**Hand-over note: visit to a university hospital's central laboratory**

The hospital tenders for a mobile manipulator: a self-driving wheeled base with a six-axis collaborative arm and a gripper. It will carry microplates between analysers, day and night, so that staff stop walking trays about. With the sister sites we expect 100 robots a year.

**Work**
- Plates to ANSI/SLAS 1, 127.76 x 85.48 mm, up to 0.3 kg full. At least three ride along. At one place staff hand plates over, and the robot must notice them.
- Benches are 900 mm high. Plates stand up to 400 mm in from the front edge; the robot parks alongside with a 50 mm gap.
- 5 kg at the tool flange, repeating within 0.1 mm. The flange follows ISO 9409-1-50-4-M6, because the laboratory owns other tools.

**Building**
- At most 800 mm wide and 1,250 mm long, and able to turn round in a 1,300 mm aisle.
- At most 230 kg, for the platform lift.
- 1 m/s on level vinyl floor, with sills up to 10 mm.
- Six hours between charges at an average of 300 W. The existing 48 V docks press two sprung contacts against the vehicle's front, on its centre line, 108 and 142 mm above the floor.

**People**
- Staff and patients share the corridors. It must stop for somebody lying on the floor, whichever way it drives. Assessment is to ISO 3691-4.
- An emergency stop within reach on every side.
- Without main power, a trained person must be able to free the wheels and the arm.

**Upkeep**
- Water and buffer get spilled on top.
- The tender asks that the hospital's own technicians replace wear parts and the battery on site.

Our shop turns, welds, prints plastics, bends sheet and mills. Regular suppliers forge, mould, cast, extrude, thermoform, spin, cut gears and gaskets, coat, assemble circuit boards, and sell drives, sensors and batteries.

**Design reasoning**

**1. What the brief asks in numbers**

- Reach: half the base, the gap and the bench depth make 345 + 50 + 400 = 795 mm from the arm's upright axis.
- Driving: I plan to brake at 2 m/s². At 230 kg that is 460 N, or 23 N m at each of two 200 mm wheels.
- Energy: 300 W for 6 h is 1.8 kWh.

**2. Turning in a 1,300 mm aisle**

Two driven wheels sit on the middle axle, with four castors, so the base turns about its own centre. Mecanum wheels would add sideways travel, which nobody asks for, and put small rollers on the sills.

A square-cornered base of 1,100 x 660 mm has a diagonal of 1,283 mm, which leaves under 9 mm a side. I round both ends to a 555 mm radius and the corners to 120 mm; the turning circle is then about 1,105 mm.

**3. Keeping the drive wheels loaded over sills**

Six wheels on a stiff chassis would let a drive wheel hang. Sprung drive wheels would let the base sway under the arm. Instead, a milled rocker on each side carries one drive wheel and one front castor. Both rockers turn on one 25 mm cross shaft, 75 mm ahead of the axle. The rear castors are fixed to the chassis.

- The centre of mass is estimated 58 mm behind the axle. The pivots then carry 307/440 of the weight and the drive wheels 290/365 of that, 55 %.
- Braking needs a friction of 0.204/0.55 = 0.37 before any weight shifts, and about 0.43 backward, where weight leaves the drive wheels.
- A 10 mm sill under the drive wheels swings the rockers up to 2.7° against the chassis. They meet rubber buffers at 3.3°.
- On a twisted floor one rear castor can lift; the drive wheels stay down.

Each wheel has a 48 V, 400 W servo motor with a 20:1 planetary gearbox, 24 N m rated and 70 peak. Climbing a 10 mm sill from rest takes 625 N x 43.6 mm = 27 N m a wheel at 230 kg, and a friction of 0.48.

**4. Where the arm stands**

The arm stands on the centre line, 305 mm behind the middle, which leaves the front deck for plates. A 287 mm pedestal puts the shoulder 1,138 mm above the floor. With the gripper pointing down, the wrist works about 1,090 mm high over the deck and 1,250 mm over a bench, so the shoulder lies between the two.

Links of 425 and 392 mm plus a 104 mm wrist offset reach 913 mm over the bench. Without the pedestal they would reach 817 mm, only 22 mm beyond the need and with the arm straight.

Held out sideways, the arm pulls with about 134 N m. With the castors swivelled inward, 180 kg x 9.81 x 0.18 m = 318 N m holds the base down.

**5. One joint in two sizes**

Planetary gearing with 3 arc minutes of play would move the tool 0.8 mm at 920 mm. All joints therefore have hollow 100:1 strain wave reducers, frameless motors, spring-applied brakes and two magnetic encoders.

- **J1 to J3:** 140 N m rated, 200 peak. The payload asks 5 x 9.81 x 0.92 = 45 N m of J2, and the arm's own weight up to an estimated 89. The brake holds 2.8 x 100 = 280 N m.
- **J4 to J6:** 24 N m rated. A 5 kg load centred 200 mm beyond the flange asks 15 N m of J4, plus about 4 for the wrist.

Large joints in the wrist would add at least 5.9 kg some 0.85 m out. That is 49 N m more on J2, which it cannot carry.

Links join by a spigot that centres them, a pin that allows only one position, and radial screws. At 200 N m, twelve M4 see 37 MPa of shear. The upper arm is a 6061 tube, 92 mm outside and 84 inside, stressed to 9 MPa at that moment.

**6. Gripping a plate beside its neighbour**

A self-locking Tr8 x 2 screw pulls a bronze nut, which swings two parallel linkages. Stroke is 95 mm. Long fingers span 61 to 156 mm, so they take the plate's 85.48 mm side and go down between plates in neighbouring nests. A rated 40 N a jaw holds 24 N at a friction of 0.3; a full plate weighs 3 N.

Two aluminium nests, a third on a riser and an acetal tray hold four plates. The tray is the hand-over place and has a presence sensor.

**7. Seeing a person on the floor**

Contact edges alone cannot do it: from 1.2 m/s the base needs 1.2²/(2 x 2) = 0.36 m to stop, and an edge stands out 15 mm. Two laser scanners on opposite corners look through the gap between skirt and cover, 296 mm up. Two more look out at nose and tail, 180 mm up and 82° to each side. Ahead and behind, the edges guard alone only on the last 300 mm to a dock or bench, at 0.08 m/s.

Beside the base only the 296 mm beams look, over anybody lying there, yet turning on the spot sweeps (1,105 - 689) / 2 = 208 mm past each side. Before release the edges must run on round the corners and sides, with turns held to 0.08 m/s at the corners, so half a turn takes 22 s. The side lights bulge about as far as an edge at the same height, so they must move up to the covers.

Four stop buttons sit in dimples, one on each side. Keys at the tail free the wheels or one arm joint from a standby battery.

**8. Body, battery and cables**

A 6 mm steel plate and a bent 3 mm channel make the chassis. The channel carries the 48 V, 40 Ah battery low down; it slides out at the tail. A frame of 40 mm tube carries the shelf and a 10 mm aluminium deck with a stainless skin. A foam wedge seals the deck's edge.

Joint power and bus run through the hollow joints. The wrist's cable tube has an 11 mm bore, which three 5 mm gripper and camera cables would fill alone. They hang outside in loops, and the controller limits the joints to suit.

**Making, at 100 a year**

- Covers and skirts: vacuum-formed ABS. Injection tools this large do not suit the volume. The shapes need draft, and stiffness comes from bonded ribs.
- Chassis and frame: laser-cut, bent or sawn steel, welded and powder coated. The shaft blocks are bored in line after welding.
- Joint housings and elbow: sand-cast A356 with cores, bored at the sockets.
- Arm tubes, flanges and rotor shafts: turned.
- Rocker, nests, tray, gripper halves, fingertips and fingers: milled.
- Joint caps: moulded ABS, since each of the two sizes is needed 300 times a year.
- Bought: drives, castors, reducers, motors, brakes, scanners, battery and controllers.

**Assembly and service**

1. Weld the chassis, bore the blocks, then fit battery guides, shaft, rockers, drives and castors.
2. Fit battery, scanners, frame and shelf units; lay the leads in two ducts.
3. Fit skirts, deck and covers. Each panel's leads end in plugs of their own.
4. Bolt down the pedestal before its head goes on, as the head overhangs the bolts.
5. Build each joint on the bench, join the arm outward from its foot, add the tool and close the caps last.

Covers come off with the deck and arm in place. In a joint, no wear part lies behind a glued one.

**Check against the brief**

| Target | Verdict |
|---|---|
| Three plates, one place sensed | met: four, tray sensed |
| Bench reach 795 mm | met: 913 mm |
| 5 kg at the flange | not shown: at the flange face J2 needs 134 of 140 N m, but 89 of that is an estimate, to be worked out from the pieces' masses before release; with the arm straight out and the load centred 200 mm beyond it, 144 N m, over the rating; to be tested; the controller keeps such a load's centre within (140 - 89) / (5 x 9.81) = 1.04 m of J2's axis, enough for the bench |
| Repeat within 0.1 mm | to be tested |
| Tool flange standard | met: four M6 on a 50 mm circle, 63 mm boss, 31.5 mm recess, 6 mm pin hole |
| 800 x 1,250 mm | met: 689 over the lights, 1,100 over the edges |
| 1,300 mm aisle | met with the arm over the deck: about 1,105 mm |
| 230 kg | likely, not yet shown: 180 kg judged from similar robots, about 205 kg when the pieces are added up, 210 with the 50 Ah pack, still without the longer edges; to be weighed |
| 1 m/s | met: 1.2 m/s |
| 10 mm sills | rocker swing met; grip (0.48 needed from rest) to be tested |
| Six hours at 300 W | met with a new battery: 48 x 40 / 300 = 6.4 h; missed once it has lost more than 6 % of its capacity; to last six hours at 80 % it needs 1,800 / (48 x 0.8) = 47 Ah, so a 50 Ah pack must go in, some 5 kg heavier, its room in the channel to be worked out |
| 48 V docks | heights met: 108 and 142 mm; the contacts lie 17 mm behind the safety edge's front, so the hospital must be asked how far those of its docks reach |
| Person on the floor, ISO 3691-4 | missed beside a turning base as drawn; the rest to be tested |
| Stop on every side | met: one on each of four sides, 638 mm up (ISO 13850: 0.6 to 1.7 m) |
| Release without main power | provided; to be tested |
| Spills | deck's edge sealed; the whole to be tested |
| Service on site | provided; to be tried with the technicians |

The model doesn't have three needed changes yet: it still has edges only ahead and behind, with the side lights at edge height, the 40 Ah battery, and acrylic diffusers.

Weak spots, of which I accept only the first:
- The 5 kg includes gripper and camera, about 1.7 kg.
- J2 has little torque to spare. If the arm alone asks more than 140 - 45 = 95 N m, J2 needs a larger drive or the wrist must get lighter.
- Arm travel is limited by the controller, without hard stops, and the elbow could otherwise meet the deck. It could crush a hand there, and so could the gripper, which has to come down to the tray. The arm controller is therefore bought with safety-rated limits on travel and force; before release they have to be set, and the force on a hand is to be measured.
- The lights are acrylic, which alcohol wipes can craze. The diffusers must change to a plastic that bears them, such as polycarbonate, tried first with the hospital's own wipes.

design.py (build123d, millimetres) builds the pieces and their assembly, and ends with product, the parts list, where each made piece names the folder of its shop programs. Its other words: bodies: what moves as one, the first standing still; joins: how the copies of a body hold; joints: a tree, each at 0 in the pose drawn; stops: copies that meet at the end of a range; loops: pins that close a linkage; couples: gears, screws, belts and cables; rolls: how it runs on the floor; cables: drawn only; order: each copy with the way it comes from, and how far; show: about six seconds of the product at work; along: threaded on before the wire is fixed; yearly: how many are made in a year; spec: the ratings, loads, sizes and flows of such a product; drives: what moves each axis; tools: tool points with their payload. Part 1 of 5:

FILE: design.py
"""Laboratory mobile manipulator: a differential-drive base with a six-axis collaborative arm and a linkage gripper."""

import math
from collections import defaultdict
from functools import cache, partial
from types import SimpleNamespace as Sizes

from build123d import *


# ---------------------------------------------------------------- body of the base (nose toward -y)
HALF_L, HALF_W = 535, 330
NOSE_R, CORNER_R = 555, 120
NOSE_Y = NOSE_R - HALF_L  # centre of the nose's arc
CORNER_X = HALF_W - CORNER_R
NOSE_ANGLE = math.degrees(math.asin(CORNER_X / (NOSE_R - CORNER_R)))
CORNER_Y = (NOSE_R - CORNER_R) * math.cos(math.radians(NOSE_ANGLE)) - NOSE_Y
SEAM_X, SEAM_GAP = 272, 1.5
COVER_WALL = 3
DECK_Z, DECK_T, SKIN_T, DECK_INSET = 725, 10, 1, 27
COVER_Z, SKIRT_Z = (322, DECK_Z), (35, 280)
COVER_SECTION = [(-20, 310), (0, 340, 20), (0, 686, 20), (-29, 737)]  # out from the plan, height, radius; trimmed to COVER_Z
SKIRT_SECTION = [(-24, 23), (0, 95, 80), (0, 257, 15), (-35, 292)]
STOP_Z, DIMPLE_DEPTH, DIMPLE_FLOOR_R, DIMPLE_MOUTH_R, STOP_HOLE = 638, 30, 24, 35, 22.3
LIGHT_Y, LIGHT_Z, PAD_RISE, PAD_R = 320, 153, 14, 84
PETAL_FROM, PETAL_TO, PETAL_W, PETAL_PLAY = 10, 74, 20, 0.4
DIFFUSER_R, DIFFUSER_T, LED_ROOM, LIGHT_BOARD, LIGHT_SCREW = 78, 8, 6, 104, 40
WINDOW, WINDOW_Z = 62, 125
SCAN_SLOT, SCAN_SLOT_Z = (400, 24), 180  # at nose and tail a low scanner looks through it, 82 degrees to each side
EDGE_Z, EDGE_OUT, EDGE_R, EDGE_WALL, EDGE_ANGLE, EDGE_LEAD_X, EDGE_LEAD_HOLE = (60, 92), 15, 4, 1.5, 27, -215, 6  # safety edges on nose and tail
ISOLATOR_Y, ISOLATOR_Z = 465, 425
BUTTON_X, BUTTON_Z = (-220, -170, -120, 120, 170), 560  # on the tail, where its arc keeps them clear of a wall: on and off, reset, the wheels' release key, the arm's release key and its button
RIB_T, RIB_W, RIB_INSET, RIB_NOTCH_R = 6, 50, 41, 30  # the notch clears the dimple
COVER_RIB, SKIRT_RIB = (190, 315), (190, 350)  # half lengths at the end and at the side
PEG_AT, LOCK_AT = (150, 170), (228, 337)  # along the end and the side: pegs and skirt screws; cover screws
PEG_HOLE, PEG_SINK, COVER_LIFT, COVER_LUG = 9.5, 13.5, 6, (20, 50, 10)
DRIVER_HOLE, NOSE_RIB_Z = 12, 160
STAY_T, STAY_Y, STAY_SCREW_X, STAY_Z, STAY_GAP = 10, 140, (235, 265), (110, 145), 1.5

# ---------------------------------------------------------------- chassis and running gear
PLATE_Z, PLATE_T, PLATE_INSET = 235, 6, 28
BAY_W, BAY_L, BAY_Z, BAY_T = 248, 916, 37, 3
DOOR_T, LUG, DOOR_SCREW_Z = 4, (16, 160, 6), (70, 200)
BUFFER_FROM_PIVOT, BUFFER_D, BUFFER_H, BUFFER_STUD = 85, 40, 40, 23
BATTERY, BATTERY_BUFFER_AT, BATTERY_SQUEEZE, BATTERY_PLAY = (235, 340, 150), (90, 135), 2, 0.5
STRIP, STRIP_X = (25, BATTERY[1], 3), 85
HOLD_DOWN, HOLD_DOWN_SCREWS, HOLD_DOWN_LEAD_IN = (20, 15, 280), (-80, 0, 80), 45
BATTERY_Y, BATTERY_Z = (BAY_L - BATTERY[1]) / 2 - BUFFER_H + BATTERY_SQUEEZE, BAY_Z + BAY_T + STRIP[2]
HANDLE, HANDLE_Z = (132, 48, 12), 111
BATTERY_PLUG, BATTERY_PLUG_Z, BATTERY_PLUG_SCREWS = (60, 30, 14), 165, 84
FLOAT, FLOAT_SLEEVE_R, FLOAT_HOLE_R, FLOAT_LIP_R, FLOAT_LIP = 2, 3, 7, 9, 3  # the socket follows the pack so far each way, on rubber bushes
CHARGE_BLOCK, CHARGE_BOLTS, CONTACT, CONTACT_Z = (58, 58, 68), 42, (48, 18, 3), 17
CONTACT_STUD_X, LUG_REACH, LUG_ROOM = -2.5, 7.3, 17
WHEEL_R, WHEEL_W, RIM_R, TRACK = 100, 50, 80, 520
TOP_SPEED = 1200  # mm a second
WHEEL_WEB, WHEEL_BOLT_R, WHEEL_PILOT_R = 10, 22, 10
ROCKER_X, ROCKER_T, ROCKER_TOP = 205, 30, 189
PIVOT_Y, PIVOT_Z = -75, 145  # so near the drive wheels that they carry 55 % of the weight
SHAFT_D, SHAFT_PLAY, BUSH_D, BUSH_FLANGE = 25, 0.04, 32, 3.5
BLOCK_T, BLOCK_W, BLOCK_TAB, BLOCK_SPOT = 15, 80, (30, 5), (42, 1.5)
GEARBOX_R, GEARBOX_BOLT_R, GEARBOX_FLANGE, GEARBOX_FACE = 40, 48, 8, 28
CASTOR_X, CASTOR_Y, CASTOR_H, CASTOR_R, CASTOR_TRAIL = 215, 365, 128, 50, 35  # the wheel swivels between bay and skirt
CASTOR_PLATE, CASTOR_HOLES, CASTOR_PAD_T, CASTOR_PAD_BOLTS = (104, 88), (80, 60), 10, 20
SCANNER_AT, LOW_SCANNER_AT, SCANNER_BOLTS, SCANNER_ROOM_R = (220, -385), (0, -470), 116, 47

# ---------------------------------------------------------------- upper frame
TUBE, TUBE_WALL, TUBE_R = 40, 3, 4
POST_X, POST_Y = 160, (-250, 280)
RIVET_NUT_HOLE, RIVET_NUT_HEAD_T, RIVET_NUT_ROOM = 9, 0.6, (11, 1)
DECK_UNDER = RAIL_TOP = DECK_Z - SKIN_T - DECK_T
DECK_SEAL_H, DECK_SEAL_T = 7, (7.6, 2)
RAIL_Z = RAIL_TOP - TUBE / 2
CROSS_RAIL_Y, RAIL_L = (-390, 220, 390), 820
RAIL_SCREW_Y, CROSS_SCREW_X = (-390, -100, 220, 390), 80
FOOT_PLATE, FOOT_BOLTS = (56, 104, 10), 76
SHELF_Z, SHELF_T, WELD_GAP = 347, 4, 0.3
TAB, TAB_HOLE = (150, 30, 4), 11
FAN, FAN_T, FAN_BOLTS, FAN_AT = 80, 25, 71.5, (230, -250)
CABLE_WAY_R = 36  # in the middle of plate and shelf, behind the scanners' fields
DUCT, DUCT_WALL, DUCT_Y, DUCT_SCREWS = (100, 384, 80), 2, 232, (-152, 0, 152)  # one before the cable way and one behind it
SLOT_PITCH, SLOT_W = 16, 11
UNIT_X = 90  # the units stand in two rows, with their sockets toward the ducts' slots
UNITS = {  # depth, width, height; side and place along the base; sockets across and up
    "Arm controller": Sizes(size=(170, 180, 200), at=[(1, -104)], ports=(4, 2)),
    "Computer": Sizes(size=(130, 120, 80), at=[(-1, -72)], ports=(4, 2)),
    "Converter": Sizes(size=(160, 50, 100), at=[(-1, 392)], ports=(2, 1)),
    "Power manager": Sizes(size=(90, 36, 35), at=[(-1, 344)], ports=(2, 2)),
    "Fuse holder": Sizes(size=(70, 36, 35), at=[(-1, 72)], ports=(2, 1)),
    "Contactor": Sizes(size=(76, 56, 75), at=[(1, 400), (1, 336)], ports=(3, 1)),
    "Power terminal": Sizes(size=(64, 44, 50), at=[(1, 136)], ports=(2, 3)),
    "Drive terminal": Sizes(size=(64, 44, 50), at=[(1, 232)], ports=(2, 3)),
    "Precharge unit": Sizes(size=(90, 44, 35), at=[(1, 184)], ports=(2, 2)),
    "Wheel driver": Sizes(size=(130, 80, 36), at=[(1, 56), (-1, 136)], ports=(4, 2)),
    "Safety controller": Sizes(size=(130, 120, 75), at=[(-1, -352)], ports=(7, 3)),
    "Network switch": Sizes(size=(90, 60, 50), at=[(-1, -176)], ports=(3, 3)),
    "Control terminal": Sizes(size=(34, 100, 60), at=[(-1, 232)], ports=(6, 3)),
    "Standby battery": Sizes(size=(110, 70, 65), at=[(1, -384)], ports=(3, 1)),
    "Release relay": Sizes(size=(34, 50, 70), at=[(1, -256), (1, -320)], ports=(3, 2)),
    "Speaker": Sizes(size=(25, 50, 50), at=[(-1, -256)], ports=(1, 1)),
}
EAR, EAR_T, SOCKET, SOCKET_Z, SOCKET_ROWS = 14, 4, (3, 12, 11), 13, 15
P_CLIP, P_CLIP_T, LEAD_SCREW = (12, 10), 1.2, 14  # bore and width; the screw of a clip or a plug's holder stands so far from its leads
TRUNK_X, TRUNK_CLIP_Y = 120, (-265, -170, -75)  # on the chassis plate a bundle runs from each corner to the cable way
LEAD_CLIP, LEAD_CLIP_T, LEAD_CLIP_ROOM = 19, 2, (14, 6)
LEAD_PLUG, LEAD_PLUG_Z, COVER_PLUG_INSET, LIGHT_PLUG_X, EDGE_PLUG_Y = (36, 16, 16), 9, 56, 190, -385
TAIL_LEAD_X, LIGHT_LEAD_X, LIGHT_LEAD_HOLE, LIGHT_CLIP_X, LIGHT_CLIP_Y = 85, 315, 12, 300, (250, 80)
COVER_CLIP_Z, EDGE_CLIP_Z, POST_TIE_Z, CHARGE_CLIP_Y = 480, 150, (560, 430), (-330, -200, -70)
SLACK_R = 40  # between a panel's last clip and its plug, each lead makes one loose turn: 250 mm to draw the panel off by
SHELF_TOP, TAB_TOP = SHELF_Z + SHELF_T, RAIL_TOP - TUBE
BRACKET_W, BRACKET_FOOT, BRACKET_SCREW_X = 100, 36, 40

# ---------------------------------------------------------------- on the deck
PEDESTAL_Y, PEDESTAL_H = 305, 287
PEDESTAL_R, PEDESTAL_BORE_R, PEDESTAL_HOLE_R = 57.5, 47.5, 30
PEDESTAL_FOOT_R, PEDESTAL_FOOT_T, PEDESTAL_BOLT_R = 88, 22, 72
PEDESTAL_HEAD_R, PEDESTAL_HEAD_T, PEDESTAL_SPIGOT = 86, 12, 4
MICROPLATE, NEST_PLAY, NEST_LEAD_IN = (85.48, 127.76, 14.4), 0.3, 1.5  # ANSI/SLAS 1 footprint
NEST, NEST_FLOOR, NEST_SCREWS, FINGER_WAY = (98, 140, 18), 10, 90, 70
NEST_AT = [(64, -285), (168, -285)]
TRAY, TRAY_AT, TRAY_FLOOR, TRAY_POCKET_Y = (116, 176, 10), (-148, -228), 4, -12
TRAY_SENSOR = (12, 72)
RISER_H, RISER_AT = 38, (-248, 266)
GLAND_AT = (-206, 385)

# ---------------------------------------------------------------- arm
UPPER_ARM, FOREARM, ELBOW_OFFSET = 425, 392, 124
POSE = (6.5, 7, -109, -37.5, -52, 120.5)  # J1 to J6
RATIO = 100
UPPER_TIE_Z, UPPER_TIE_ANGLE, FORE_TIE_Z, FORE_TIE_ANGLE = (58, 211), 122, 175, 180
FOOT_H, FOOT_R, FOOT_BOLT_R, FOOT_BOLT_START, FOOT_PORT_Z, FOOT_PORT_SUNK = 58, 88, 75, 37, 27, 26
UPPER_R, UPPER_BORE_R, UPPER_FLARE = 46, 42, 44
FORE_R, FORE_WALL, FORE_BORE_R, FORE_RECESS, FORE_SPIGOT_R, FORE_SPIGOT, FORE_FLARE = 36, 3, 28, 8, 35, 18, 45
ELBOW_REACH, ELBOW_END_R, ELBOW_WALL = 100, 39, 5
CAP_SLANT, CAP_WALL, GASKET_T, GASKET_GAP = 15, 2.5, 3, 2
SEAL_W, BAND_T, COLLAR_T, SPIGOT_PLAY = 4, 2, 3.5, 0.05
BOARD_T, PEG_D = 1.6, 3
KEY_PIN, KEY_SET, KEY_IN, KEY_NOTCH = (3, 8), 4.2, 4, (3.2, 6.5)  # a radial pin in an open notch lets a link go in one way only; the spigot centres it, the screws take the torque

# A joint's z runs from its output to its cap, its x along the branch
LARGE = Sizes(
    name="Large", r=60, wall=5, seam=68, branch=72, top=80, rim=47, crown=12,
    socket_r=52, spigot=13, band=12, screw_in=6, radial=12, radial_m=4, radial_l=12,
    seat=-49, flange_r=55, flange_t=9, bolts=12, bolt_r=51, bolt_m=4, bolt_l=16, body_r=45, body_end=-25,
    out_z=-70, out_r=38, out_bolt_r=28.5, out_m=5, out_l=16, web=7, recess_r=40, head_room_r=35, head_room=15,
    in_z=-22, in_r=35, in_bolt_r=31, in_bore_r=14.5, hub_t=5,
    ring_top=-22, carrier_r=42, carrier_t=5, carrier_bolt_r=49.5, carrier_l=12,
    stack=(-11, 14), coil=5, stator_r=38, gap_r=28, rotor_bore_r=20, window=(14, 7),
    bearing_z=22, bearing_r=(15, 21), end_z=31, tail_r=15, shaft_bore_r=11, tube_r=9.5,
    brake_r=34, brake_t=16, post_r=38, posts=(25, 8, 6), board_r=48, board_hole_r=15, track_r=(16, 23),
    core_d=3, motor_d=2.2, bus_d=3, lanes=((-2, -1.2), (2, -1.2), (0, 2.4)),  # cores of 2.5 and 1.5 mm2
)
SMALL = Sizes(
    name="Small", r=42, wall=4, seam=53, branch=51, top=62, rim=33.5, crown=9,
    socket_r=36, spigot=10, band=9, screw_in=4.5, radial=8, radial_m=3, radial_l=10,
    seat=-37.5, flange_r=39, flange_t=7, bolts=8, bolt_r=35.5, bolt_m=3, bolt_l=12, body_r=30, body_end=-20.5,
    out_z=-54.5, out_r=26, out_bolt_r=20, out_m=4, out_l=12, web=5, recess_r=25, head_room_r=25, head_room=12,
    in_z=-18, in_r=24.5, in_bolt_r=20.5, in_bore_r=9.5, hub_t=4,
    ring_top=-17.5, carrier_r=29, carrier_t=4, carrier_bolt_r=33.5, carrier_l=10,
    stack=(-9, 5), coil=4, stator_r=25, gap_r=17.5, rotor_bore_r=13, window=(12, 8),
    bearing_z=11.5, bearing_r=(10, 16), end_z=20, tail_r=10, shaft_bore_r=8, tube_r=7,
    brake_r=21, brake_t=12, post_r=25, posts=(20, 8, 6), board_r=35, board_hole_r=10, track_r=(13, 18),
    core_d=1.8, motor_d=1.5, bus_d=2.5, lanes=((3.4, 1), (3.4, -1), (-0.5, -1.5)),  # cores of 0.75 and 0.5 mm2
)
BEARING_W, BRAKE_FLAT, TAIL_PITCH, GLUE_PLAY, RING_HUB = 7, 0.6, 1, 0.02, (2.7, 5)
POST_ANGLES, EAR_ANGLES = (60, 180, 300), (0, 120, 240)

# ---------------------------------------------------------------- tool (z as in J6, so the fingers point to -z)
TOOL_FACE, TOOL_R, TOOL_BOSS_R, TOOL_BOSS_H = -96, 36, 31.5, 6.5  # ISO 9409-1-50-4-M6
TOOL_BOLT_R, TOOL_RECESS_R, TOOL_RECESS = 25, 15.75, 6.2  # ISO 9409-1-50-4-M6
TOOL_BOARD_R, TOOL_POST_X, TOOL_POST_H = 24, 20, 6
CAMERA_PLATE_Z, CAMERA, CAMERA_Y = (-102, -90), (42, 42, 26), -62
GRIPPER_TOP, COUPLING_R, TONGUE = -129, 34, (46, 24, 12)
GRIPPER_T, CHEEK_T, CHEEK_Z = 28, 18, -198
GRIPPER_SIDE = [(34, GRIPPER_TOP), (34, -142, 20), (31, -165, 60), (31, -185, 20), (39, -208, 10), (17, -241, 8)]
MOTOR_D, MOTOR_L, MOTOR_FLANGE, MOTOR_Z = 22, 62, (28, 6), -172
THRUST_R, THRUST_T, THRUST_Z, CHAMBER_Z = 8, 5, -180, -184
BOARD_POCKET, GRIPPER_BOARD, GRIPPER_BOARD_Z, BOARD_TAB = (50, 27, 21), (46, 23), -154.5, (7, 2.5)
LAMP_Z = -161
OUTER_PIVOT, INNER_PIVOT, LINK, KNEE = (23, -203), (7, -218), (28, -57), (35, -13)
LEVER, LEVER_ANGLE = 13, 16
LINK_T, TIP_T, LINK_PLAY, PIN_D, LEVER_PIN_D = 4, 12, 0.2, 4, 3
PAD_X, STUB_END, FINGER_X, FINGER_Z, FINGER_T, PAD = 15, -314, 47, (-343, -269), 7, (12, 28, 1.5)
GRIPPER_STROKE, SCREW_LEAD = 95, 2  # Tr8 x 2

DOWEL_TIGHT, DOWEL_FREE = 5.97, 6.05  # reamed holes for a 6 mm pin
RUNNING, PRESSED = 0.04, -0.02  # on a smaller pin's diameter
PITCH = {2.5: 0.45, 3: 0.5, 4: 0.7, 5: 0.8, 6: 1, 8: 1.25, 10: 1.5, 16: 1.5, 25: 1.5}
CLEARANCE = {2.5: 2.9, 3: 3.4, 4: 4.5, 5: 5.5, 6: 6.6, 8: 9}
HEAD_D = {2.5: 4.5, 3: 5.5, 4: 7, 5: 8.5, 6: 10, 8: 13}
UP, DOWN = (Align.CENTER, Align.CENTER, Align.MIN), (Align.CENTER, Align.CENTER, Align.MAX)
X, Y, Z = Vector(1, 0, 0), Vector(0, 1, 0), Vector(0, 0, 1)
HERE, TURNED = Location(), Rot(0, 0, 180)


# ================================================================ sketches and holes that many pieces use
def polar(r, angle):
    return r * math.cos(math.radians(angle)), r * math.sin(math.radians(angle))


def outline(points, plane=Plane.XZ):
    """A closed sketch through the points; a third number rounds that corner, or chamfers it if it is negative."""
    turn = sum(a[0] * b[1] - b[0] * a[1] for a, b in zip(points, [*points[1:], points[0]]))
    with BuildSketch(plane) as sketch:
        Polygon(*[p[:2] for p in points[:: 1 if turn > 0 else -1]], align=None)
        for u, v, size in (p for p in points if len(p) > 2 and p[2]):
            corner = sketch.vertices().sort_by_distance((u, v, 0))[0]
            fillet(corner, size) if size > 0 else chamfer(corner, -size)
    return sketch.sketch


def ring(inner, outer, low, high, edge=0):
    """The section of a plain ring, for a revolve."""
    return outline([(inner, low, -edge if inner else 0), (outer, low, -edge), (outer, high, -edge), (inner, high, -edge if inner else 0)])


def spots(points, out=Z):
    """Mouths of holes; each plane's z points out of the hole."""
    return [Plane(tuple(p), z_dir=out) for p in points]


def circle_of(r, count, z, out=Z, start=0):
    return spots([(*polar(r, start + k * 360 / count), z) for k in range(count)], out)


def round_about(r, count, z, frame=Location()):
    """Mouths of radial holes in a cylinder about the frame's z."""
    return [Plane(frame * Rot(0, 0, (k + 0.5) * 360 / count) * Plane((r, 0, z), Z, X).location) for k in range(count)]


def plain(mouths, d, depth, through=True, ream=False, sink=0, bore=None):
    """Drilled or reamed holes; sink is a countersink's diameter, bore a counterbore's diameter and depth."""
    return Sizes(mouths=mouths, d=d, depth=depth, through=through, ream=ream, sink=sink, bore=bore, tap=0, thread=0, pitch=0)


def clearing(mouths, m, depth, sunk=False, bore=0):
    return plain(mouths, CLEARANCE[m], depth, sink=round(2.24 * m + 0.1, 1) * sunk, bore=(HEAD_D[m] + 1, bore) if bore else None)


def tapped(mouths, m, thread, through=False, bore=None, pitch=None):
    pitch = pitch or PITCH[m]
    depth = thread if through else thread + 2 * pitch
    return Sizes(mouths=mouths, d=round(m - pitch, 2), depth=depth, through=through, ream=False, sink=0, bore=bore, tap=m, thread=thread, pitch=pitch)


def drill(*sets):
    """Cuts sets of holes in the part that is being built."""
    for h in sets:
        with Locations(*[mouth.offset(0.5) for mouth in h.mouths]):
            Cylinder((h.tap if h.tap and h.through else h.d) / 2, h.depth + 0.5, align=DOWN, mode=Mode.SUBTRACT)
            if h.tap and not h.through:
                Cylinder(h.tap / 2, h.thread + 0.5, align=DOWN, mode=Mode.SUBTRACT)
            if h.bore:
                Cylinder(h.bore[0] / 2, h.bore[1] + 0.5, align=DOWN, mode=Mode.SUBTRACT)
            if h.sink:
                Cone(1, h.sink / 2 + 0.5, h.sink / 2 - 0.5, align=DOWN, mode=Mode.SUBTRACT)


def both(values):
    return [sign * v for v in values for sign in (1, -1)]


def corners(w, l, x=0, y=0):
    return [(x + i * w / 2, y + k * l / 2) for i, k in ((-1, -1), (1, -1), (1, 1), (-1, 1))]


def at_height(points, z):
    return [(x, y, z) for x, y in points]


# ================================================================ covers and skirts
def plan(inset, z=0):
    """The base's outline from above."""
    with BuildSketch(Plane.XY.offset(z)) as sketch:
        with BuildLine():
            nose = CenterArc((0, NOSE_Y), NOSE_R - inset, -90 - NOSE_ANGLE, 2 * NOSE_ANGLE)
            corner = CenterArc((CORNER_X, -CORNER_Y), CORNER_R - inset, NOSE_ANGLE - 90, 90 - NOSE_ANGLE)
            side = Line((HALF_W - inset, -CORNER_Y), (HALF_W - inset, CORNER_Y))
            far = mirror([nose, corner], Plane.XZ)
            mirror([*corner.edges(), *side.edges(), far.edges().sort_by(Axis.X)[-1]], Plane.YZ)
        make_face()
    return sketch.sketch


def inside_of(section, wall):
    """A section's points moved in by a wall."""
    normals = [Vector(a[1] - b[1], b[0] - a[0]).normalized() for a, b in zip(section, section[1:])]
    pairs = zip(section, [normals[0], *normals], [*normals, normals[-1]])
    return [(p[0] + (m + n).X * wall / (1 + m.dot(n)), p[1] + (m + n).Y * wall / (1 + m.dot(n)), *(r - wall for r in p[2:])) for p, m, n in pairs]


def skin(section, wall=0):
    """The nose, the near corners and the +x side of the base as one solid under a section."""
    points = inside_of(section, wall)
    points = [(10 - CORNER_R, points[0][1]), *points, (10 - CORNER_R, points[-1][1])]
    side = outline(points, Plane((HALF_W, -CORNER_Y, 0), X, -Y))
    with BuildPart() as body:
        corner = revolve(side, Axis((CORNER_X, -CORNER_Y, 0), -Z), 90 - NOSE_ANGLE)
        mirror(corner, Plane.XZ)
        mirror(corner, Plane.YZ)
        extrude(side, 2 * CORNER_Y, Y)
        nose = outline(points, Plane((0, -HALF_L, 0), -Y, -X)).rotate(Axis((0, NOSE_Y, 0), Z), -NOSE_ANGLE)
        revolve(nose, Axis((0, NOSE_Y, 0), Z), 2 * NOSE_ANGLE)
    return body.part


SIDE_FACE = Plane((HALF_W, 0, 0), Y, X)  # x along the panel, y up, z out
END_FACE = Plane((0, -HALF_L, 0), X, -Y)
PANELS = [("End", END_FACE, HERE), ("Tail", END_FACE, TURNED), ("Side", SIDE_FACE, HERE), ("Side", SIDE_FACE, TURNED)]


def face_spot(face, along, z, out=0):
    return Plane(face.location * Pos(along, z, out))


def nose_spot(x, z, out=0):
    """A place on the nose's arc; its z points out."""
    about_centre = Pos(0, NOSE_Y) * Rot(0, 0, math.degrees(math.asin(x / (NOSE_R + out)))) * Pos(0, -NOSE_Y)
    return Plane(about_centre * face_spot(END_FACE, 0, z, out).location)


def cover_body(face, wall=0):
    """The white body with the dimple for a stop button in that face."""
    spot = face_spot(face, 0, STOP_Z)
    dimple = [(0, -DIMPLE_DEPTH - wall), (DIMPLE_FLOOR_R + 0.7 * wall, -DIMPLE_DEPTH - wall, 4 + wall), (DIMPLE_MOUTH_R + 1.1 * wall, 1), (0, 1)]
    with BuildPart() as body:
        add(skin(COVER_SECTION, wall))
        revolve(spot.location * outline(dimple), Axis(spot.origin, spot.z_dir), mode=Mode.SUBTRACT)
        fillet(body.edges(Select.NEW).sort_by(Axis(spot.origin, spot.z_dir))[-1], 7 - wall)
    return body.part


def skirt_body(face, wall=0):
    """The skirt; its side swells round each light."""
    pad = [(0, -70), (PAD_R + 62 - 1.2 * wall, -70), (PAD_R + 6 - 0.4 * wall, PAD_RISE - wall, 16 - wall), (0, PAD_RISE - wall)]
    with BuildPart() as body:
        add(skin(SKIRT_SECTION, wall))
        for y in both([LIGHT_Y]) if face is SIDE_FACE else []:
            spot = face_spot(face, y, LIGHT_Z)
            revolve(spot.location * outline(pad), Axis(spot.origin, spot.z_dir))
    return body.part


def panel_box(face, heights):
    """What is left of a formed sheet after trimming."""
    low, high = heights
    if face is SIDE_FACE:
        return Solid.make_box(100, 2 * HALF_L, high - low, Plane((SEAM_X + SEAM_GAP, -HALF_L, low)))
    return Solid.make_box(2 * SEAM_X, 150, high - low, Plane((-SEAM_X, -HALF_L - 10, low)))


def stop_hole(face):
    return plain([face_spot(face, 0, STOP_Z, -DIMPLE_DEPTH)], STOP_HOLE, COVER_WALL + 1)


def lock_holes(face):
    z = SHELF_TOP + COVER_LUG[2] / 2
    mouths = [face_spot(face, y, z) for y in both([LOCK_AT[1]])] if face is SIDE_FACE else [nose_spot(x, z) for x in both([LOCK_AT[0]])]
    return clearing(mouths, 4, COVER_WALL + 1)


def cover(face):
    with BuildPart() as panel:
        add(cover_body(face))
        add(panel_box(face, COVER_Z), mode=Mode.INTERSECT)
        add(cover_body(face, COVER_WALL), mode=Mode.SUBTRACT)
        drill(stop_hole(face), lock_holes(face))
    return panel.part


def make_side_cover():
    return cover(SIDE_FACE)


def make_end_cover():
    return cover(END_FACE)


BUTTON_HOLES = plain([nose_spot(x, BUTTON_Z) for x in BUTTON_X], STOP_HOLE, COVER_WALL + 1)


def make_tail_cover():
    """The end cover with the isolator's window and the holes of three buttons and two key switches."""
    with BuildPart() as panel:
        add(cover(END_FACE))
        extrude(face_spot(END_FACE, 0, ISOLATOR_Z).location * window(), 10, both=True, mode=Mode.SUBTRACT)
        drill(BUTTON_HOLES)
    return panel.part


def petals(play=0):
    """The four leaves of an X light."""
    with BuildSketch() as leaf:
        with BuildLine():
            arc = ThreePointArc((PETAL_FROM - 5, 0), ((PETAL_FROM + PETAL_TO) / 2, PETAL_W / 2), (PETAL_TO + 5, 0))
            mirror(arc, Plane.XZ)
        make_face()
        fillet(leaf.vertices(), 4)
        if play:
            offset(amount=play)
    with BuildSketch() as cross:
        with PolarLocations(0, 4, 45):
            add(leaf.sketch)
    return cross.sketch


def window():
    with BuildSketch() as sketch:
        RectangleRounded(WINDOW, WINDOW, 8)
    return sketch.sketch


def scan_slot():
    with BuildSketch() as sketch:
        RectangleRounded(*SCAN_SLOT, 8)
    return sketch.sketch


def skirt_foot(z):
    """How far out from the plan the skirt's slanted foot lies at that height."""
    (a, low), (b, high, _) = SKIRT_SECTION[:2]
    return a + (b - a) * (z - low) / (high - low)


EDGE_LEAN = math.degrees(math.atan(skirt_foot(1) - skirt_foot(0)))
EDGE_LEAD = Plane(nose_spot(EDGE_LEAD_X, sum(EDGE_Z) / 2, skirt_foot(sum(EDGE_Z) / 2)).location * Rot(EDGE_LEAN, 0, 0))
EDGE_HOLE = plain([EDGE_LEAD], EDGE_LEAD_HOLE, COVER_WALL + 1)


def skirt(face):
    with BuildPart() as panel:
        add(skirt_body(face))
        add(panel_box(face, SKIRT_Z), mode=Mode.INTERSECT)
        add(skirt_body(face, COVER_WALL), mode=Mode.SUBTRACT)
        if face is SIDE_FACE:
            for y in both([LIGHT_Y]):
                extrude(face_spot(face, y, LIGHT_Z, PAD_RISE).location * petals(PETAL_PLAY), 5, both=True, mode=Mode.SUBTRACT)
        else:
            extrude(face_spot(face, 0, SCAN_SLOT_Z).location * scan_slot(), 60, both=True, mode=Mode.SUBTRACT)
            drill(EDGE_HOLE)
    return panel.part


def make_side_skirt():
    return skirt(SIDE_FACE)


def make_end_skirt():
    """With the charge contacts' window."""
    with BuildPart() as panel:
        add(skirt(END_FACE))
        extrude(face_spot(END_FACE, 0, WINDOW_Z).location * window(), 30, both=True, mode=Mode.SUBTRACT)
    return panel.part


def make_tail_skirt():
    return skirt(END_FACE)


def rib_spots(face, at):
    """Two places in the ribs of that face."""
    if face is SIDE_FACE:
        return [(HALF_W - RIB_INSET, y) for y in both([at[1]])]
    return [(x, NOSE_Y - math.sqrt((NOSE_R - RIB_INSET) ** 2 - x**2)) for x in both([at[0]])]


PEGS = [(s * x, s * y) for s in (1, -1) for face in (SIDE_FACE, END_FACE) for x, y in rib_spots(face, PEG_AT)]


def rib(face, reach, holes, notch=None):
    with BuildPart() as strip:
        with BuildSketch() as sketch:
            add(plan(COVER_WALL + 0.05))
            if face is SIDE_FACE:
                with Locations((HALF_W - COVER_WALL - RIB_W, 0)):
                    Rectangle(2 * RIB_W, 2 * reach[1], align=(Align.MIN, Align.CENTER), mode=Mode.INTERSECT)
                fillet(sketch.vertices().group_by(Axis.X)[0], 8)
            else:
                add(plan(COVER_WALL + RIB_W), mode=Mode.SUBTRACT)
                Rectangle(2 * reach[0], HALF_L, align=(Align.CENTER, Align.MAX), mode=Mode.INTERSECT)
            if notch:
                with Locations(notch[0]):
                    Circle(notch[1], mode=Mode.SUBTRACT)
        extrude(amount=RIB_T)
        drill(*holes)
    return strip.part


def peg_holes(face):
    """Countersunk from below, so that they find a peg that is 3 mm off."""
    return plain(spots(at_height(rib_spots(face, PEG_AT), 0), -Z), PEG_HOLE, RIB_T, sink=PEG_SINK)


def cover_rib(face):
    return rib(face, COVER_RIB, [peg_holes(face)], (face.offset(RIB_NOTCH_R - 10).origin, RIB_NOTCH_R))


def make_side_cover_rib():
    return cover_rib(SIDE_FACE)


def make_end_cover_rib():
    return cover_rib(END_FACE)


def skirt_rib(face, *holes, notch=None):
    return rib(face, SKIRT_RIB, [plain(spots(at_height(rib_spots(face, PEG_AT), RIB_T)), 6.5, RIB_T), *holes], notch)


def make_side_skirt_rib():
    return skirt_rib(SIDE_FACE, plain(spots([(LIGHT_LEAD_X, y, RIB_T) for y in both([LIGHT_Y])]), LIGHT_LEAD_HOLE, RIB_T))


def make_end_skirt_rib():
    return skirt_rib(END_FACE, notch=(LOW_SCANNER_AT, SCANNER_ROOM_R))


STAY_HOLES = tapped(spots([(x, PLATE_Z, STAY_T / 2) for x in STAY_SCREW_X], Y), 5, 12)


def make_skirt_stay():
    """Backs a side skirt against a kick; built with x across the base and y up."""
    inner, outer, nose = STAY_SCREW_X[0] - 10, STAY_SCREW_X[1] + 10, HALF_W - COVER_WALL - STAY_GAP
    with BuildPart() as stay:
        extrude(outline([(inner, PLATE_Z), (outer, PLATE_Z), (nose, STAY_Z[1], 10), (nose, STAY_Z[0], 6), (nose - 25, STAY_Z[0], 10), (inner, PLATE_Z - 35, 20)], Plane.XY), STAY_T)
        drill(STAY_HOLES)
    return stay.part


DIFFUSER_HOLES = tapped(spots([(x, 0, -DIFFUSER_T) for x in both([LIGHT_SCREW])], -Z), 3, DIFFUSER_T, through=True)


def make_diffuser():
    with BuildPart() as diffuser:
        Cylinder(DIFFUSER_R, DIFFUSER_T, align=DOWN)
        extrude(petals(), COVER_WALL + 0.5)
        with BuildSketch(Plane.XY.offset(-DIFFUSER_T)):  # room for the LEDs
            with PolarLocations(0, 2, 45, 180):
                SlotOverall(2 * PETAL_TO - 6, 16)
        extrude(amount=LED_ROOM, mode=Mode.SUBTRACT)
        drill(DIFFUSER_HOLES)
    return diffuser.part


def make_light_board():
    with BuildPart() as board:
        with BuildSketch():
            RectangleRounded(LIGHT_BOARD, LIGHT_BOARD, 6)
            with GridLocations(2 * LIGHT_SCREW, 0, 2, 1):
                Circle(1.6, mode=Mode.SUBTRACT)
        extrude(amount=BOARD_T)
    return board.part


# ================================================================ deck and what stands on it
DECK_SCREWS = [(x, y) for x in both([POST_X]) for y in RAIL_SCREW_Y] + [(x, y) for x in both([CROSS_SCREW_X]) for y in CROSS_RAIL_Y]
PEDESTAL_BOLTS = [(x, PEDESTAL_Y + y) for x, y in (polar(PEDESTAL_BOLT_R, 60 * k) for k in range(6))]
PEDESTAL_PINS = [(x, PEDESTAL_Y + y) for x, y in (polar(PEDESTAL_BOLT_R, a) for a in (-30, 150))]
HOLDER_SCREWS = [(x, y + s) for x, y in [*NEST_AT, RISER_AT, (TRAY_AT[0], TRAY_AT[1] + TRAY_POCKET_Y)] for s in both([NEST_SCREWS / 2])]
GLAND_M, DECK_SINK = 25, 13.5  # the deck's screws end flush with the skin
SENSOR_AT = (TRAY_AT[0] + TRAY_SENSOR[0], TRAY_AT[1] + TRAY_SENSOR[1])
DECK_HOLES = [
    plain(spots(at_height(DECK_SCREWS, DECK_T)), CLEARANCE[6], DECK_T, sink=round(DECK_SINK - 2 * SKIN_T, 1)),
    tapped(spots(at_height(PEDESTAL_BOLTS, DECK_T)), 8, DECK_T, through=True),
    tapped(spots(at_height(HOLDER_SCREWS, DECK_T)), 4, DECK_T, through=True),
    plain(spots(at_height(PEDESTAL_PINS, DECK_T)), DOWEL_TIGHT, DECK_T, ream=True),
    plain(spots([(*SENSOR_AT, DECK_T)]), 9, DECK_T),
    tapped(spots([(*GLAND_AT, DECK_T)]), GLAND_M, DECK_T, through=True),
]
DECK_RELIEFS = plain(spots(at_height(DECK_SCREWS, 0), -Z), CLEARANCE[6], DECK_T, bore=RIVET_NUT_ROOM)  # over the rivet nuts' heads, so that the deck is clamped on the rails


def make_deck():
    with BuildPart() as deck:
        extrude(plan(DECK_INSET), DECK_T)
        drill(*DECK_HOLES, DECK_RELIEFS)
    return deck.part


def make_deck_skin():
    with BuildPart() as sheet:
        with BuildSketch():
            add(plan(DECK_INSET))
            for points, d in ((PEDESTAL_BOLTS + [SENSOR_AT], 9), (PEDESTAL_PINS, 7), (HOLDER_SCREWS, 5), (DECK_SCREWS, DECK_SINK + 0.5), ([GLAND_AT], GLAND_M + 0.5)):
                with Locations(*points):
                    Circle(d / 2, mode=Mode.SUBTRACT)
        extrude(amount=SKIN_T)
    return sheet.part


POCKET_W, POCKET_L = (size + 2 * NEST_PLAY for size in MICROPLATE[:2])


def plate_pocket(floor, top, y=0):
    """Room for a microplate, with a relief at each corner and a lead-in."""
    with BuildPart() as pocket:
        for grow in (0, NEST_LEAD_IN):
            with BuildSketch(Plane((0, y, top - NEST_LEAD_IN + grow))):
                RectangleRounded(POCKET_W + 2 * grow, POCKET_L + 2 * grow, 0.5 + grow)
        loft()
        with BuildSketch(Plane((0, y, floor))):
            Rectangle(POCKET_W, POCKET_L)
            with Locations(*corners(POCKET_W - 3.6, POCKET_L - 3.6)):
                Circle(3.2)
        extrude(amount=top - floor)
    return pocket.part


def holder_holes(floor, y=0):
    return clearing(spots([(0, y + s, floor) for s in both([NEST_SCREWS / 2])]), 4, floor, sunk=True)


def make_nest():
    with BuildPart() as nest:
        with BuildSketch():
            RectangleRounded(*NEST[:2], 4)
        extrude(amount=NEST[2])
        add(plate_pocket(NEST_FLOOR, NEST[2]), mode=Mode.SUBTRACT)
        with BuildSketch(Plane.XY.offset(NEST_FLOOR)):  # ways for the fingers
            Rectangle(2 * NEST[0], FINGER_WAY)
            Rectangle(36, 2 * NEST[1])
        extrude(amount=NEST[2], mode=Mode.SUBTRACT)
        drill(holder_holes(NEST_FLOOR))
    return nest.part


TRAY_HOLES = [holder_holes(TRAY_FLOOR, TRAY_POCKET_Y), tapped(spots([(*TRAY_SENSOR, TRAY[2])]), 5, TRAY[2], through=True)]


def make_tray():
    with BuildPart() as tray:
        with BuildSketch():
            RectangleRounded(*TRAY[:2], 4)
        extrude(amount=TRAY[2])
        add(plate_pocket(TRAY_FLOOR, TRAY[2], TRAY_POCKET_Y), mode=Mode.SUBTRACT)
        with Locations((0, TRAY_POCKET_Y, TRAY_FLOOR)):  # ways for the fingers
            Box(2 * TRAY[0], FINGER_WAY, TRAY[2], align=UP, mode=Mode.SUBTRACT)
        drill(*TRAY_HOLES)
    return tray.part


RISER_HOLES = clearing(spots([(0, s, RISER_H) for s in both([NEST_SCREWS / 2])]), 4, RISER_H)


def make_riser():
    with BuildPart() as riser:
        with BuildSketch():
            RectangleRounded(*NEST[:2], 4)
            RectangleRounded(NEST[0] - 20, NEST_SCREWS - 20, 10, mode=Mode.SUBTRACT)
        extrude(amount=RISER_H)
        drill(RISER_HOLES)
    return riser.part


PEDESTAL_TUBE_H = PEDESTAL_H - PEDESTAL_FOOT_T - PEDESTAL_HEAD_T
PEDESTAL_SCREW_R = (PEDESTAL_R + PEDESTAL_BORE_R) / 2
PEDESTAL_FOOT_HOLES = [
    clearing(circle_of(PEDESTAL_BOLT_R, 6, PEDESTAL_FOOT_T), 8, PEDESTAL_FOOT_T, bore=8),
    plain(circle_of(PEDESTAL_BOLT_R, 2, 0, -Z, -30), DOWEL_FREE, 12, through=False, ream=True),
    clearing(circle_of(PEDESTAL_SCREW_R, 6, 0, -Z), 6, PEDESTAL_FOOT_T, sunk=True),
]
PEDESTAL_HEAD_HOLES = [
    clearing(circle_of(PEDESTAL_SCREW_R, 6, 0), 6, PEDESTAL_HEAD_T, sunk=True),
    tapped(circle_of(FOOT_BOLT_R, 4, 0, Z, FOOT_BOLT_START), 8, PEDESTAL_HEAD_T, through=True),
    plain(circle_of(FOOT_BOLT_R, 1, 0, Z, FOOT_BOLT_START + 45), DOWEL_TIGHT, PEDESTAL_HEAD_T, ream=True),
]
PEDESTAL_TUBE_HOLES = [tapped(circle_of(PEDESTAL_SCREW_R, 6, z, out), 6, 15) for z, out in ((PEDESTAL_TUBE_H, Z), (0, -Z))]


def make_pedestal_foot():
    spigot, t = PEDESTAL_BORE_R - 0.03, PEDESTAL_FOOT_T
    with BuildPart() as foot:
        revolve(outline([(PEDESTAL_HOLE_R, 0, -1), (PEDESTAL_FOOT_R, 0, -1), (PEDESTAL_FOOT_R, t, 7), (spigot, t), (spigot, t + PEDESTAL_SPIGOT, -1), (PEDESTAL_HOLE_R, t + PEDESTAL_SPIGOT, -1)]))
        drill(*PEDESTAL_FOOT_HOLES)
    return foot.part


def make_pedestal_tube():
    with BuildPart() as tube:
        revolve(ring(PEDESTAL_BORE_R, PEDESTAL_R, 0, PEDESTAL_TUBE_H, 0.6))
        drill(*PEDESTAL_TUBE_HOLES)
    return tube.part


def make_pedestal_head():
    spigot, t = PEDESTAL_BORE_R - 0.03, PEDESTAL_HEAD_T
    with BuildPart() as head:
        revolve(outline([(PEDESTAL_HOLE_R, 0, -1), (PEDESTAL_HEAD_R, 0, -1), (PEDESTAL_HEAD_R, -t, -1), (spigot, -t), (spigot, -t - PEDESTAL_SPIGOT, -1), (PEDESTAL_HOLE_R, -t - PEDESTAL_SPIGOT, -1)]))
        drill(*PEDESTAL_HEAD_HOLES)
    return head.part


# ================================================================ chassis and running gear
PLATE_TOP = PLATE_Z + PLATE_T
BLOCK_X = ROCKER_X - ROCKER_T / 2 - BUSH_FLANGE - 0.2 + BLOCK_SPOT[1] - BLOCK_T / 2
POSTS = [(x, y) for y in POST_Y for x in both([POST_X])]
POST_BOLTS = [(x, y + s) for x, y in POSTS for s in both([FOOT_BOLTS / 2])]
BUFFERS = [(x, PIVOT_Y + s) for x in both([ROCKER_X]) for s in both([BUFFER_FROM_PIVOT])]
STAY_SCREWS = [(x, y) for y in both([STAY_Y]) for x in both(STAY_SCREW_X)]
SCANNER_PLACES = [turn * Pos(*SCANNER_AT, PLATE_TOP) * Rot(0, 0, 45) for turn in (HERE, TURNED)]
SCANNER_PLACES += [turn * Plane((*LOW_SCANNER_AT, PLATE_Z), -X, -Z).location for turn in (HERE, TURNED)]  # they hang under nose and tail and scan 180 above the floor, where a person lies
SCANNER_SCREWS = [tuple((place * Pos(x, 0)).position)[:2] for place in SCANNER_PLACES for x in both([SCANNER_BOLTS / 2])]
TRUNK_CLIPS = [turn * Pos(-TRUNK_X, y, PLATE_TOP) for turn in (HERE, TURNED) for y in both(TRUNK_CLIP_Y)]
PLUG_SCREW = Pos(LEAD_PLUG[0] - 9, -LEAD_SCREW)


def skirt_plug(face):
    """Where the leads of that face's skirt are plugged in; x runs on toward the cable way."""
    return Pos(LIGHT_PLUG_X, 0, PLATE_TOP) * TURNED if face is SIDE_FACE else Pos(-TRUNK_X, EDGE_PLUG_Y, PLATE_TOP) * Rot(0, 0, 90)


def from_above(places):
    return [tuple(place.position)[:2] for place in places]


HARNESS_SCREWS = from_above([clip * Pos(LEAD_SCREW, 0) for clip in TRUNK_CLIPS] + [turn * skirt_plug(face) * PLUG_SCREW for _, face, turn in PANELS])
CHASSIS_HOLES = [tapped(spots(at_height(points, PLATE_T)), m, PLATE_T, through=True) for points, m in ((HARNESS_SCREWS, 4), (PEGS + SCANNER_SCREWS, 5), (POST_BOLTS, 6), (BUFFERS, 8))]
CHASSIS_HOLES += [clearing(spots(at_height(STAY_SCREWS, PLATE_T)), 5, PLATE_T)]


def make_chassis_plate():
    with BuildPart() as plate:
        with BuildSketch():
            add(plan(PLATE_INSET))
            Circle(CABLE_WAY_R, mode=Mode.SUBTRACT)
            with GridLocations(0, 480, 1, 2):  # over the charge leads and the battery
                RectangleRounded(200, 300, 30, mode=Mode.SUBTRACT)
            with Locations(*[(x, PIVOT_Y) for x in both([BLOCK_X])]):  # for the shaft blocks' tabs
                Rectangle(BLOCK_T + 2 * WELD_GAP, BLOCK_TAB[0] + 2 * WELD_GAP, mode=Mode.SUBTRACT)
        extrude(amount=PLATE_T)
        drill(*CHASSIS_HOLES)
    return plate.part


MOTOR_ARCH, MOTOR_ARCH_Z, MOTOR_ARCH_R = (88, 98), 102, 10  # clears the motor until a buffer is squeezed by 10
SHAFT_WAY_R = SHAFT_D / 2 + 2
HOLD_DOWN_Z = BATTERY_Z + BATTERY[2] + BATTERY_PLAY + HOLD_DOWN[0] / 2


def make_bay():
    half, inner = BAY_W / 2, BAY_W / 2 - BAY_T
    with BuildPart() as bay:
        extrude(outline([(-half, PLATE_Z), (-half, BAY_Z, 2.5 * BAY_T), (half, BAY_Z, 2.5 * BAY_T), (half, PLATE_Z), (inner, PLATE_Z), (inner, BAY_Z + BAY_T, 1.5 * BAY_T),
                         (-inner, BAY_Z + BAY_T, 1.5 * BAY_T), (-inner, PLATE_Z)]), BAY_L / 2, both=True)
        with BuildSketch(Plane.YZ):
            with Locations((0, MOTOR_ARCH_Z)):
                RectangleRounded(*MOTOR_ARCH, MOTOR_ARCH_R)
            with Locations((PIVOT_Y, PIVOT_Z)):
                Circle(SHAFT_WAY_R)
            with Locations(*[(BATTERY_Y + y, HOLD_DOWN_Z) for y in HOLD_DOWN_SCREWS]):
                Circle(CLEARANCE[5] / 2)
        extrude(amount=BAY_W, both=True, mode=Mode.SUBTRACT)
    return bay.part


HOLD_DOWN_HOLES = tapped(spots([(0, HOLD_DOWN[1] / 2, z) for z in HOLD_DOWN_SCREWS], Y), 5, HOLD_DOWN[1], through=True)


def make_hold_down():
    """A rail over each edge of the battery; built with x up and z toward the tail, where its end is slanted as a lead-in."""
    h, t, l = (size / 2 for size in HOLD_DOWN)
    slant = h * math.tan(math.radians(HOLD_DOWN_LEAD_IN))
    with BuildPart() as rail:
        extrude(outline([(-h, -l), (h, -l), (h, l + slant), (-h, l - slant)]), t, both=True)
        drill(HOLD_DOWN_HOLES)
    return rail.part


BULKHEAD_HOLES = tapped(spots([(x, BATTERY_PLUG_Z, DOOR_T) for x in both([BATTERY_PLUG_SCREWS / 2])]), 4, DOOR_T, through=True)


def make_bulkhead():
    half, floor = BAY_W / 2 - BAY_T - WELD_GAP, BAY_Z + BAY_T
    with BuildPart() as wall:
        with BuildSketch():
            add(outline([(-half, PLATE_Z - WELD_GAP), (-half, floor, -8), (half, floor, -8), (half, PLATE_Z - WELD_GAP)], Plane.XY))
            with Locations((0, BATTERY_PLUG_Z)):
                RectangleRounded(BATTERY_PLUG[0] + 2 * FLOAT + 1, BATTERY_PLUG[1] + 2 * FLOAT + 1, 3, mode=Mode.SUBTRACT)
        extrude(amount=DOOR_T)
        drill(BULKHEAD_HOLES)
    return wall.part


LUG_X = (BAY_W + LUG[0]) / 2
LUG_HOLES = tapped(spots([(0, z, LUG[2]) for z in DOOR_SCREW_Z]), 5, LUG[2], through=True)
DOOR_SCREWS = clearing(spots([(x, z, DOOR_T) for x in both([LUG_X]) for z in DOOR_SCREW_Z]), 5, DOOR_T)
DOOR_HOLES = [DOOR_SCREWS, tapped(spots([(x, BATTERY_BUFFER_AT[1], DOOR_T) for x in both([BATTERY_BUFFER_AT[0]])]), 8, DOOR_T, through=True)]
CHARGE_PLATE_HOLES = [DOOR_SCREWS, tapped(spots([(x, WINDOW_Z, DOOR_T) for x in both([CHARGE_BOLTS / 2])]), 4, DOOR_T, through=True)]


def make_door_lug():
    with BuildPart() as lug:
        with Locations((0, sum(DOOR_SCREW_Z) / 2)):
            Box(*LUG, align=UP)
        drill(LUG_HOLES)
    return lug.part


def bay_end():
    """Cut away round the low scanner."""
    with BuildSketch() as sketch:
        with Locations((0, BAY_Z)):
            RectangleRounded(BAY_W + 2 * LUG[0], PLATE_Z - BAY_Z - 2, 6, align=(Align.CENTER, Align.MIN))
        with Locations((0, WINDOW_Z + CHARGE_BLOCK[1] / 2 - 1)):
            RectangleRounded(SCANNER_BOLTS + 28, PLATE_Z, 6, align=(Align.CENTER, Align.MIN), mode=Mode.SUBTRACT)
    return sketch.sketch

def make_bay_door():
    """At the tail; it holds the battery on its socket, and no lead is tied to it."""
    with BuildPart() as door:
        with BuildSketch():
            add(bay_end())
            with Locations((0, HANDLE_Z)):
                SlotOverall(HANDLE[0] + 16, HANDLE[2] + 10, mode=Mode.SUBTRACT)
        extrude(amount=DOOR_T)
        drill(*DOOR_HOLES)
    return door.part


def make_charge_plate():
    """Shuts the bay at the nose; it is cut away behind the contacts."""
    with BuildPart() as plate:
        with BuildSketch():
            add(bay_end())
            with Locations((0, WINDOW_Z - CONTACT_Z - LUG_ROOM / 2)):
                RectangleRounded(LUG_ROOM + 1, PLATE_Z, 8, align=(Align.CENTER, Align.MIN), mode=Mode.SUBTRACT)
        extrude(amount=DOOR_T)
        drill(*CHARGE_PLATE_HOLES)
    return plate.part


CONTACT_SCREWS = [(x, y) for y in both([CONTACT_Z]) for x in both([16])]
CHARGE_HOLES = [
    clearing(spots([(x, 0, CHARGE_BLOCK[2]) for x in both([CHARGE_BOLTS / 2])]), 4, CHARGE_BLOCK[2], bore=22),
    plain(spots([(0, y, CHARGE_BLOCK[2]) for y in both([CONTACT_Z])]), LUG_ROOM, CHARGE_BLOCK[2]),
    tapped(spots(at_height(CONTACT_SCREWS, CHARGE_BLOCK[2])), 3, 10),
]


def make_charge_block():
    with BuildPart() as block:
        with BuildSketch():
            RectangleRounded(*CHARGE_BLOCK[:2], 6)
        extrude(amount=CHARGE_BLOCK[2])
        drill(*CHARGE_HOLES)
    return block.part


CONTACT_HOLES = [
    clearing(spots([(x, 0, CONTACT[2]) for x, _ in CONTACT_SCREWS[:2]]), 3, CONTACT[2], sunk=True),
    clearing(spots([(CONTACT_STUD_X, 0, CONTACT[2])]), 4, CONTACT[2], sunk=True),  # a screw and nut clamp the lead's lug on the copper
]


def make_charge_contact():
    with BuildPart() as contact:
        with BuildSketch():
            RectangleRounded(*CONTACT[:2], 2)
        extrude(amount=CONTACT[2])
        drill(*CONTACT_HOLES)
    return contact.part


ARM_LOW, ARM_T = CASTOR_H + CASTOR_PAD_T, 32  # the rocker's arm over the castor
ROCKER_HOLES = [
    tapped(circle_of(GEARBOX_BOLT_R, 6, 0), 6, ROCKER_T, through=True),
    clearing(spots([(-CASTOR_Y + s, ARM_LOW + ARM_T - WHEEL_R, -ROCKER_T / 2) for s in both([CASTOR_PAD_BOLTS])], Y), 8, ARM_T),
]


def make_rocker():
    """Built about the wheel's axle: x along the base, y up, z across."""
    low, top, hub, nose = ARM_LOW - WHEEL_R, ROCKER_TOP - WHEEL_R, GEARBOX_R + 19, -CASTOR_Y - 34
    seat = PIVOT_Y - BUFFER_FROM_PIVOT - BUFFER_D / 2 - 5  # the top is flat under both buffers
    with BuildPart() as rocker:
        with BuildSketch():
            add(outline([(nose, low, 4), (PIVOT_Y - 45, low, 40), (-hub, 4 - hub, 45), (hub, 4 - hub, 55), (hub, top, 25), (seat, top, 10), (seat - 25, low + ARM_T, 10), (nose, low + ARM_T, 4)], Plane.XY))
            Circle(GEARBOX_R, mode=Mode.SUBTRACT)
            with Locations((PIVOT_Y, PIVOT_Z - WHEEL_R)):
                Circle(BUSH_D / 2, mode=Mode.SUBTRACT)
        extrude(amount=-ROCKER_T)
        drill(*ROCKER_HOLES)
    return rocker.part


CASTOR_PAD_HOLES = tapped(spots(at_height(corners(*CASTOR_HOLES) + [(ROCKER_X - CASTOR_X, s) for s in both([CASTOR_PAD_BOLTS])], CASTOR_PAD_T)), 8, CASTOR_PAD_T, through=True)
REAR_PAD_HOLES = tapped(CASTOR_PAD_HOLES.mouths[:4], 8, CASTOR_PAD_T, through=True)


def castor_pad(holes, vent=0):
    with BuildPart() as pad:
        with BuildSketch():
            RectangleRounded(*CASTOR_PLATE, 8)
            if vent:
                Circle(vent / 2, mode=Mode.SUBTRACT)
        extrude(amount=CASTOR_PAD_T)
        drill(holes)
    return pad.part


def make_front_castor_pad():
    return castor_pad(CASTOR_PAD_HOLES)


def make_rear_castor_pad():
    return castor_pad(REAR_PAD_HOLES, vent=12)


BLOCK_H = PLATE_Z - PIVOT_Z
BLOCK_HOLE = tapped(spots([(0, -SHAFT_D, (BLOCK_T - BLOCK_SPOT[1]) / 2)], -Y), 6, SHAFT_D / 2 + 5, through=True)


def make_shaft_block():
    """Welded under the chassis plate by its tab; then both blocks are bored in line and spot-faced for the rockers' bushes."""
    half = [(SHAFT_D, -SHAFT_D, 14), (BLOCK_W / 2, BLOCK_H), (BLOCK_TAB[0] / 2, BLOCK_H), (BLOCK_TAB[0] / 2, BLOCK_H + BLOCK_TAB[1], -1)]
    with BuildPart() as block:
        extrude(outline(half + [(-p[0], *p[1:]) for p in half[::-1]], Plane.XY), BLOCK_T)
        with Locations((0, 0, BLOCK_T)):
            CounterBoreHole(SHAFT_D / 2, BLOCK_SPOT[0] / 2, BLOCK_SPOT[1])
        with Locations((0, 0, BLOCK_T - BLOCK_SPOT[1])):
            CounterSinkHole(SHAFT_D / 2, SHAFT_D / 2 + 0.5, counter_sink_angle=90)
        drill(BLOCK_HOLE)
    return block.part


SHAFT_END = ROCKER_X + ROCKER_T / 2 + BUSH_FLANGE + 0.2
SHAFT_HOLES = [tapped(spots([(0, 0, s * SHAFT_END)], s * Z), 8, 18) for s in (1, -1)]


def make_cross_shaft():
    with BuildPart() as shaft:
        revolve(ring(0, (SHAFT_D - SHAFT_PLAY) / 2, -SHAFT_END, SHAFT_END, 1))
        drill(*SHAFT_HOLES)
    return shaft.part


WHEEL_Z = TRACK / 2 - ROCKER_X - ROCKER_T / 2  # the tread's middle, out from the rocker's face
WHEEL_HOLES = clearing(circle_of(WHEEL_BOLT_R, 6, GEARBOX_FACE + WHEEL_WEB), 6, WHEEL_WEB)


def make_wheel_centre():
    low, high, web, rim = WHEEL_Z - WHEEL_W / 2, WHEEL_Z + WHEEL_W / 2, GEARBOX_FACE + WHEEL_WEB, RIM_R - 0.1
    with BuildPart() as wheel:
        revolve(outline([(WHEEL_PILOT_R, GEARBOX_FACE, -0.5), (RIM_R - 10, GEARBOX_FACE, 3), (RIM_R - 10, low, -1), (rim, low, -1), (rim, high, -1), (RIM_R - 10, high, -1), (RIM_R - 10, web, 3),
                         (WHEEL_PILOT_R, web, -0.5)]))
        drill(WHEEL_HOLES)
    return wheel.part


# ================================================================ upper frame
POST_H, CASTOR_POST_H = RAIL_TOP - TUBE - PLATE_TOP - FOOT_PLATE[2], PLATE_Z - ARM_LOW
CROSS_RAIL_L = 2 * POST_X - TUBE
LONG_RAIL_HOLES = plain(spots([(0, TUBE / 2, RAIL_L / 2 - y) for y in RAIL_SCREW_Y], Y), RIVET_NUT_HOLE, TUBE_WALL + 1)
CROSS_RAIL_HOLES = plain(spots([(0, TUBE / 2, CROSS_RAIL_L / 2 + x) for x in both([CROSS_SCREW_X])], Y), RIVET_NUT_HOLE, TUBE_WALL + 1)


def square_tube(length, *holes):
    with BuildPart() as tube:
        with BuildSketch():
            RectangleRounded(TUBE, TUBE, TUBE_R)
            RectangleRounded(TUBE - 2 * TUBE_WALL, TUBE - 2 * TUBE_WALL, TUBE_R - TUBE_WALL, mode=Mode.SUBTRACT)
        extrude(amount=length)
        drill(*holes)
    return tube.part


def make_post():
    return square_tube(POST_H)


def make_castor_post():
    return square_tube(CASTOR_POST_H)


def make_long_rail():
    return square_tube(RAIL_L, LONG_RAIL_HOLES)


def make_cross_rail():
    return square_tube(CROSS_RAIL_L, CROSS_RAIL_HOLES)


POST_FOOT_HOLES = clearing(spots([(0, y, FOOT_PLATE[2]) for y in both([FOOT_BOLTS / 2])]), 6, FOOT_PLATE[2])


def make_post_foot():
    with BuildPart() as foot:
        with BuildSketch():
            RectangleRounded(*FOOT_PLATE[:2], 6)
            Circle(6, mode=Mode.SUBTRACT)  # the post's vent
        extrude(amount=FOOT_PLATE[2])
        drill(POST_FOOT_HOLES)
    return foot.part


TAB_HOLES = tapped(spots([(0, 0, TAB[2])]), 5, TAB[2], through=True)


def make_cover_tab():
    with BuildPart() as tab:
        with BuildSketch():
            with Locations((TAB_HOLE - TAB[0] / 2, 0)):
                RectangleRounded(*TAB[:2], 5)
        extrude(amount=TAB[2])
        drill(TAB_HOLES)
    return tab.part


COVER_LUG_HOLE = tapped(spots([(0, 0, COVER_LUG[2] / 2)], Y), 4, 12)


def make_cover_lug():
    with BuildPart() as lug:
        Box(*COVER_LUG, align=(Align.CENTER, Align.MAX, Align.MIN))
        drill(COVER_LUG_HOLE)
    return lug.part
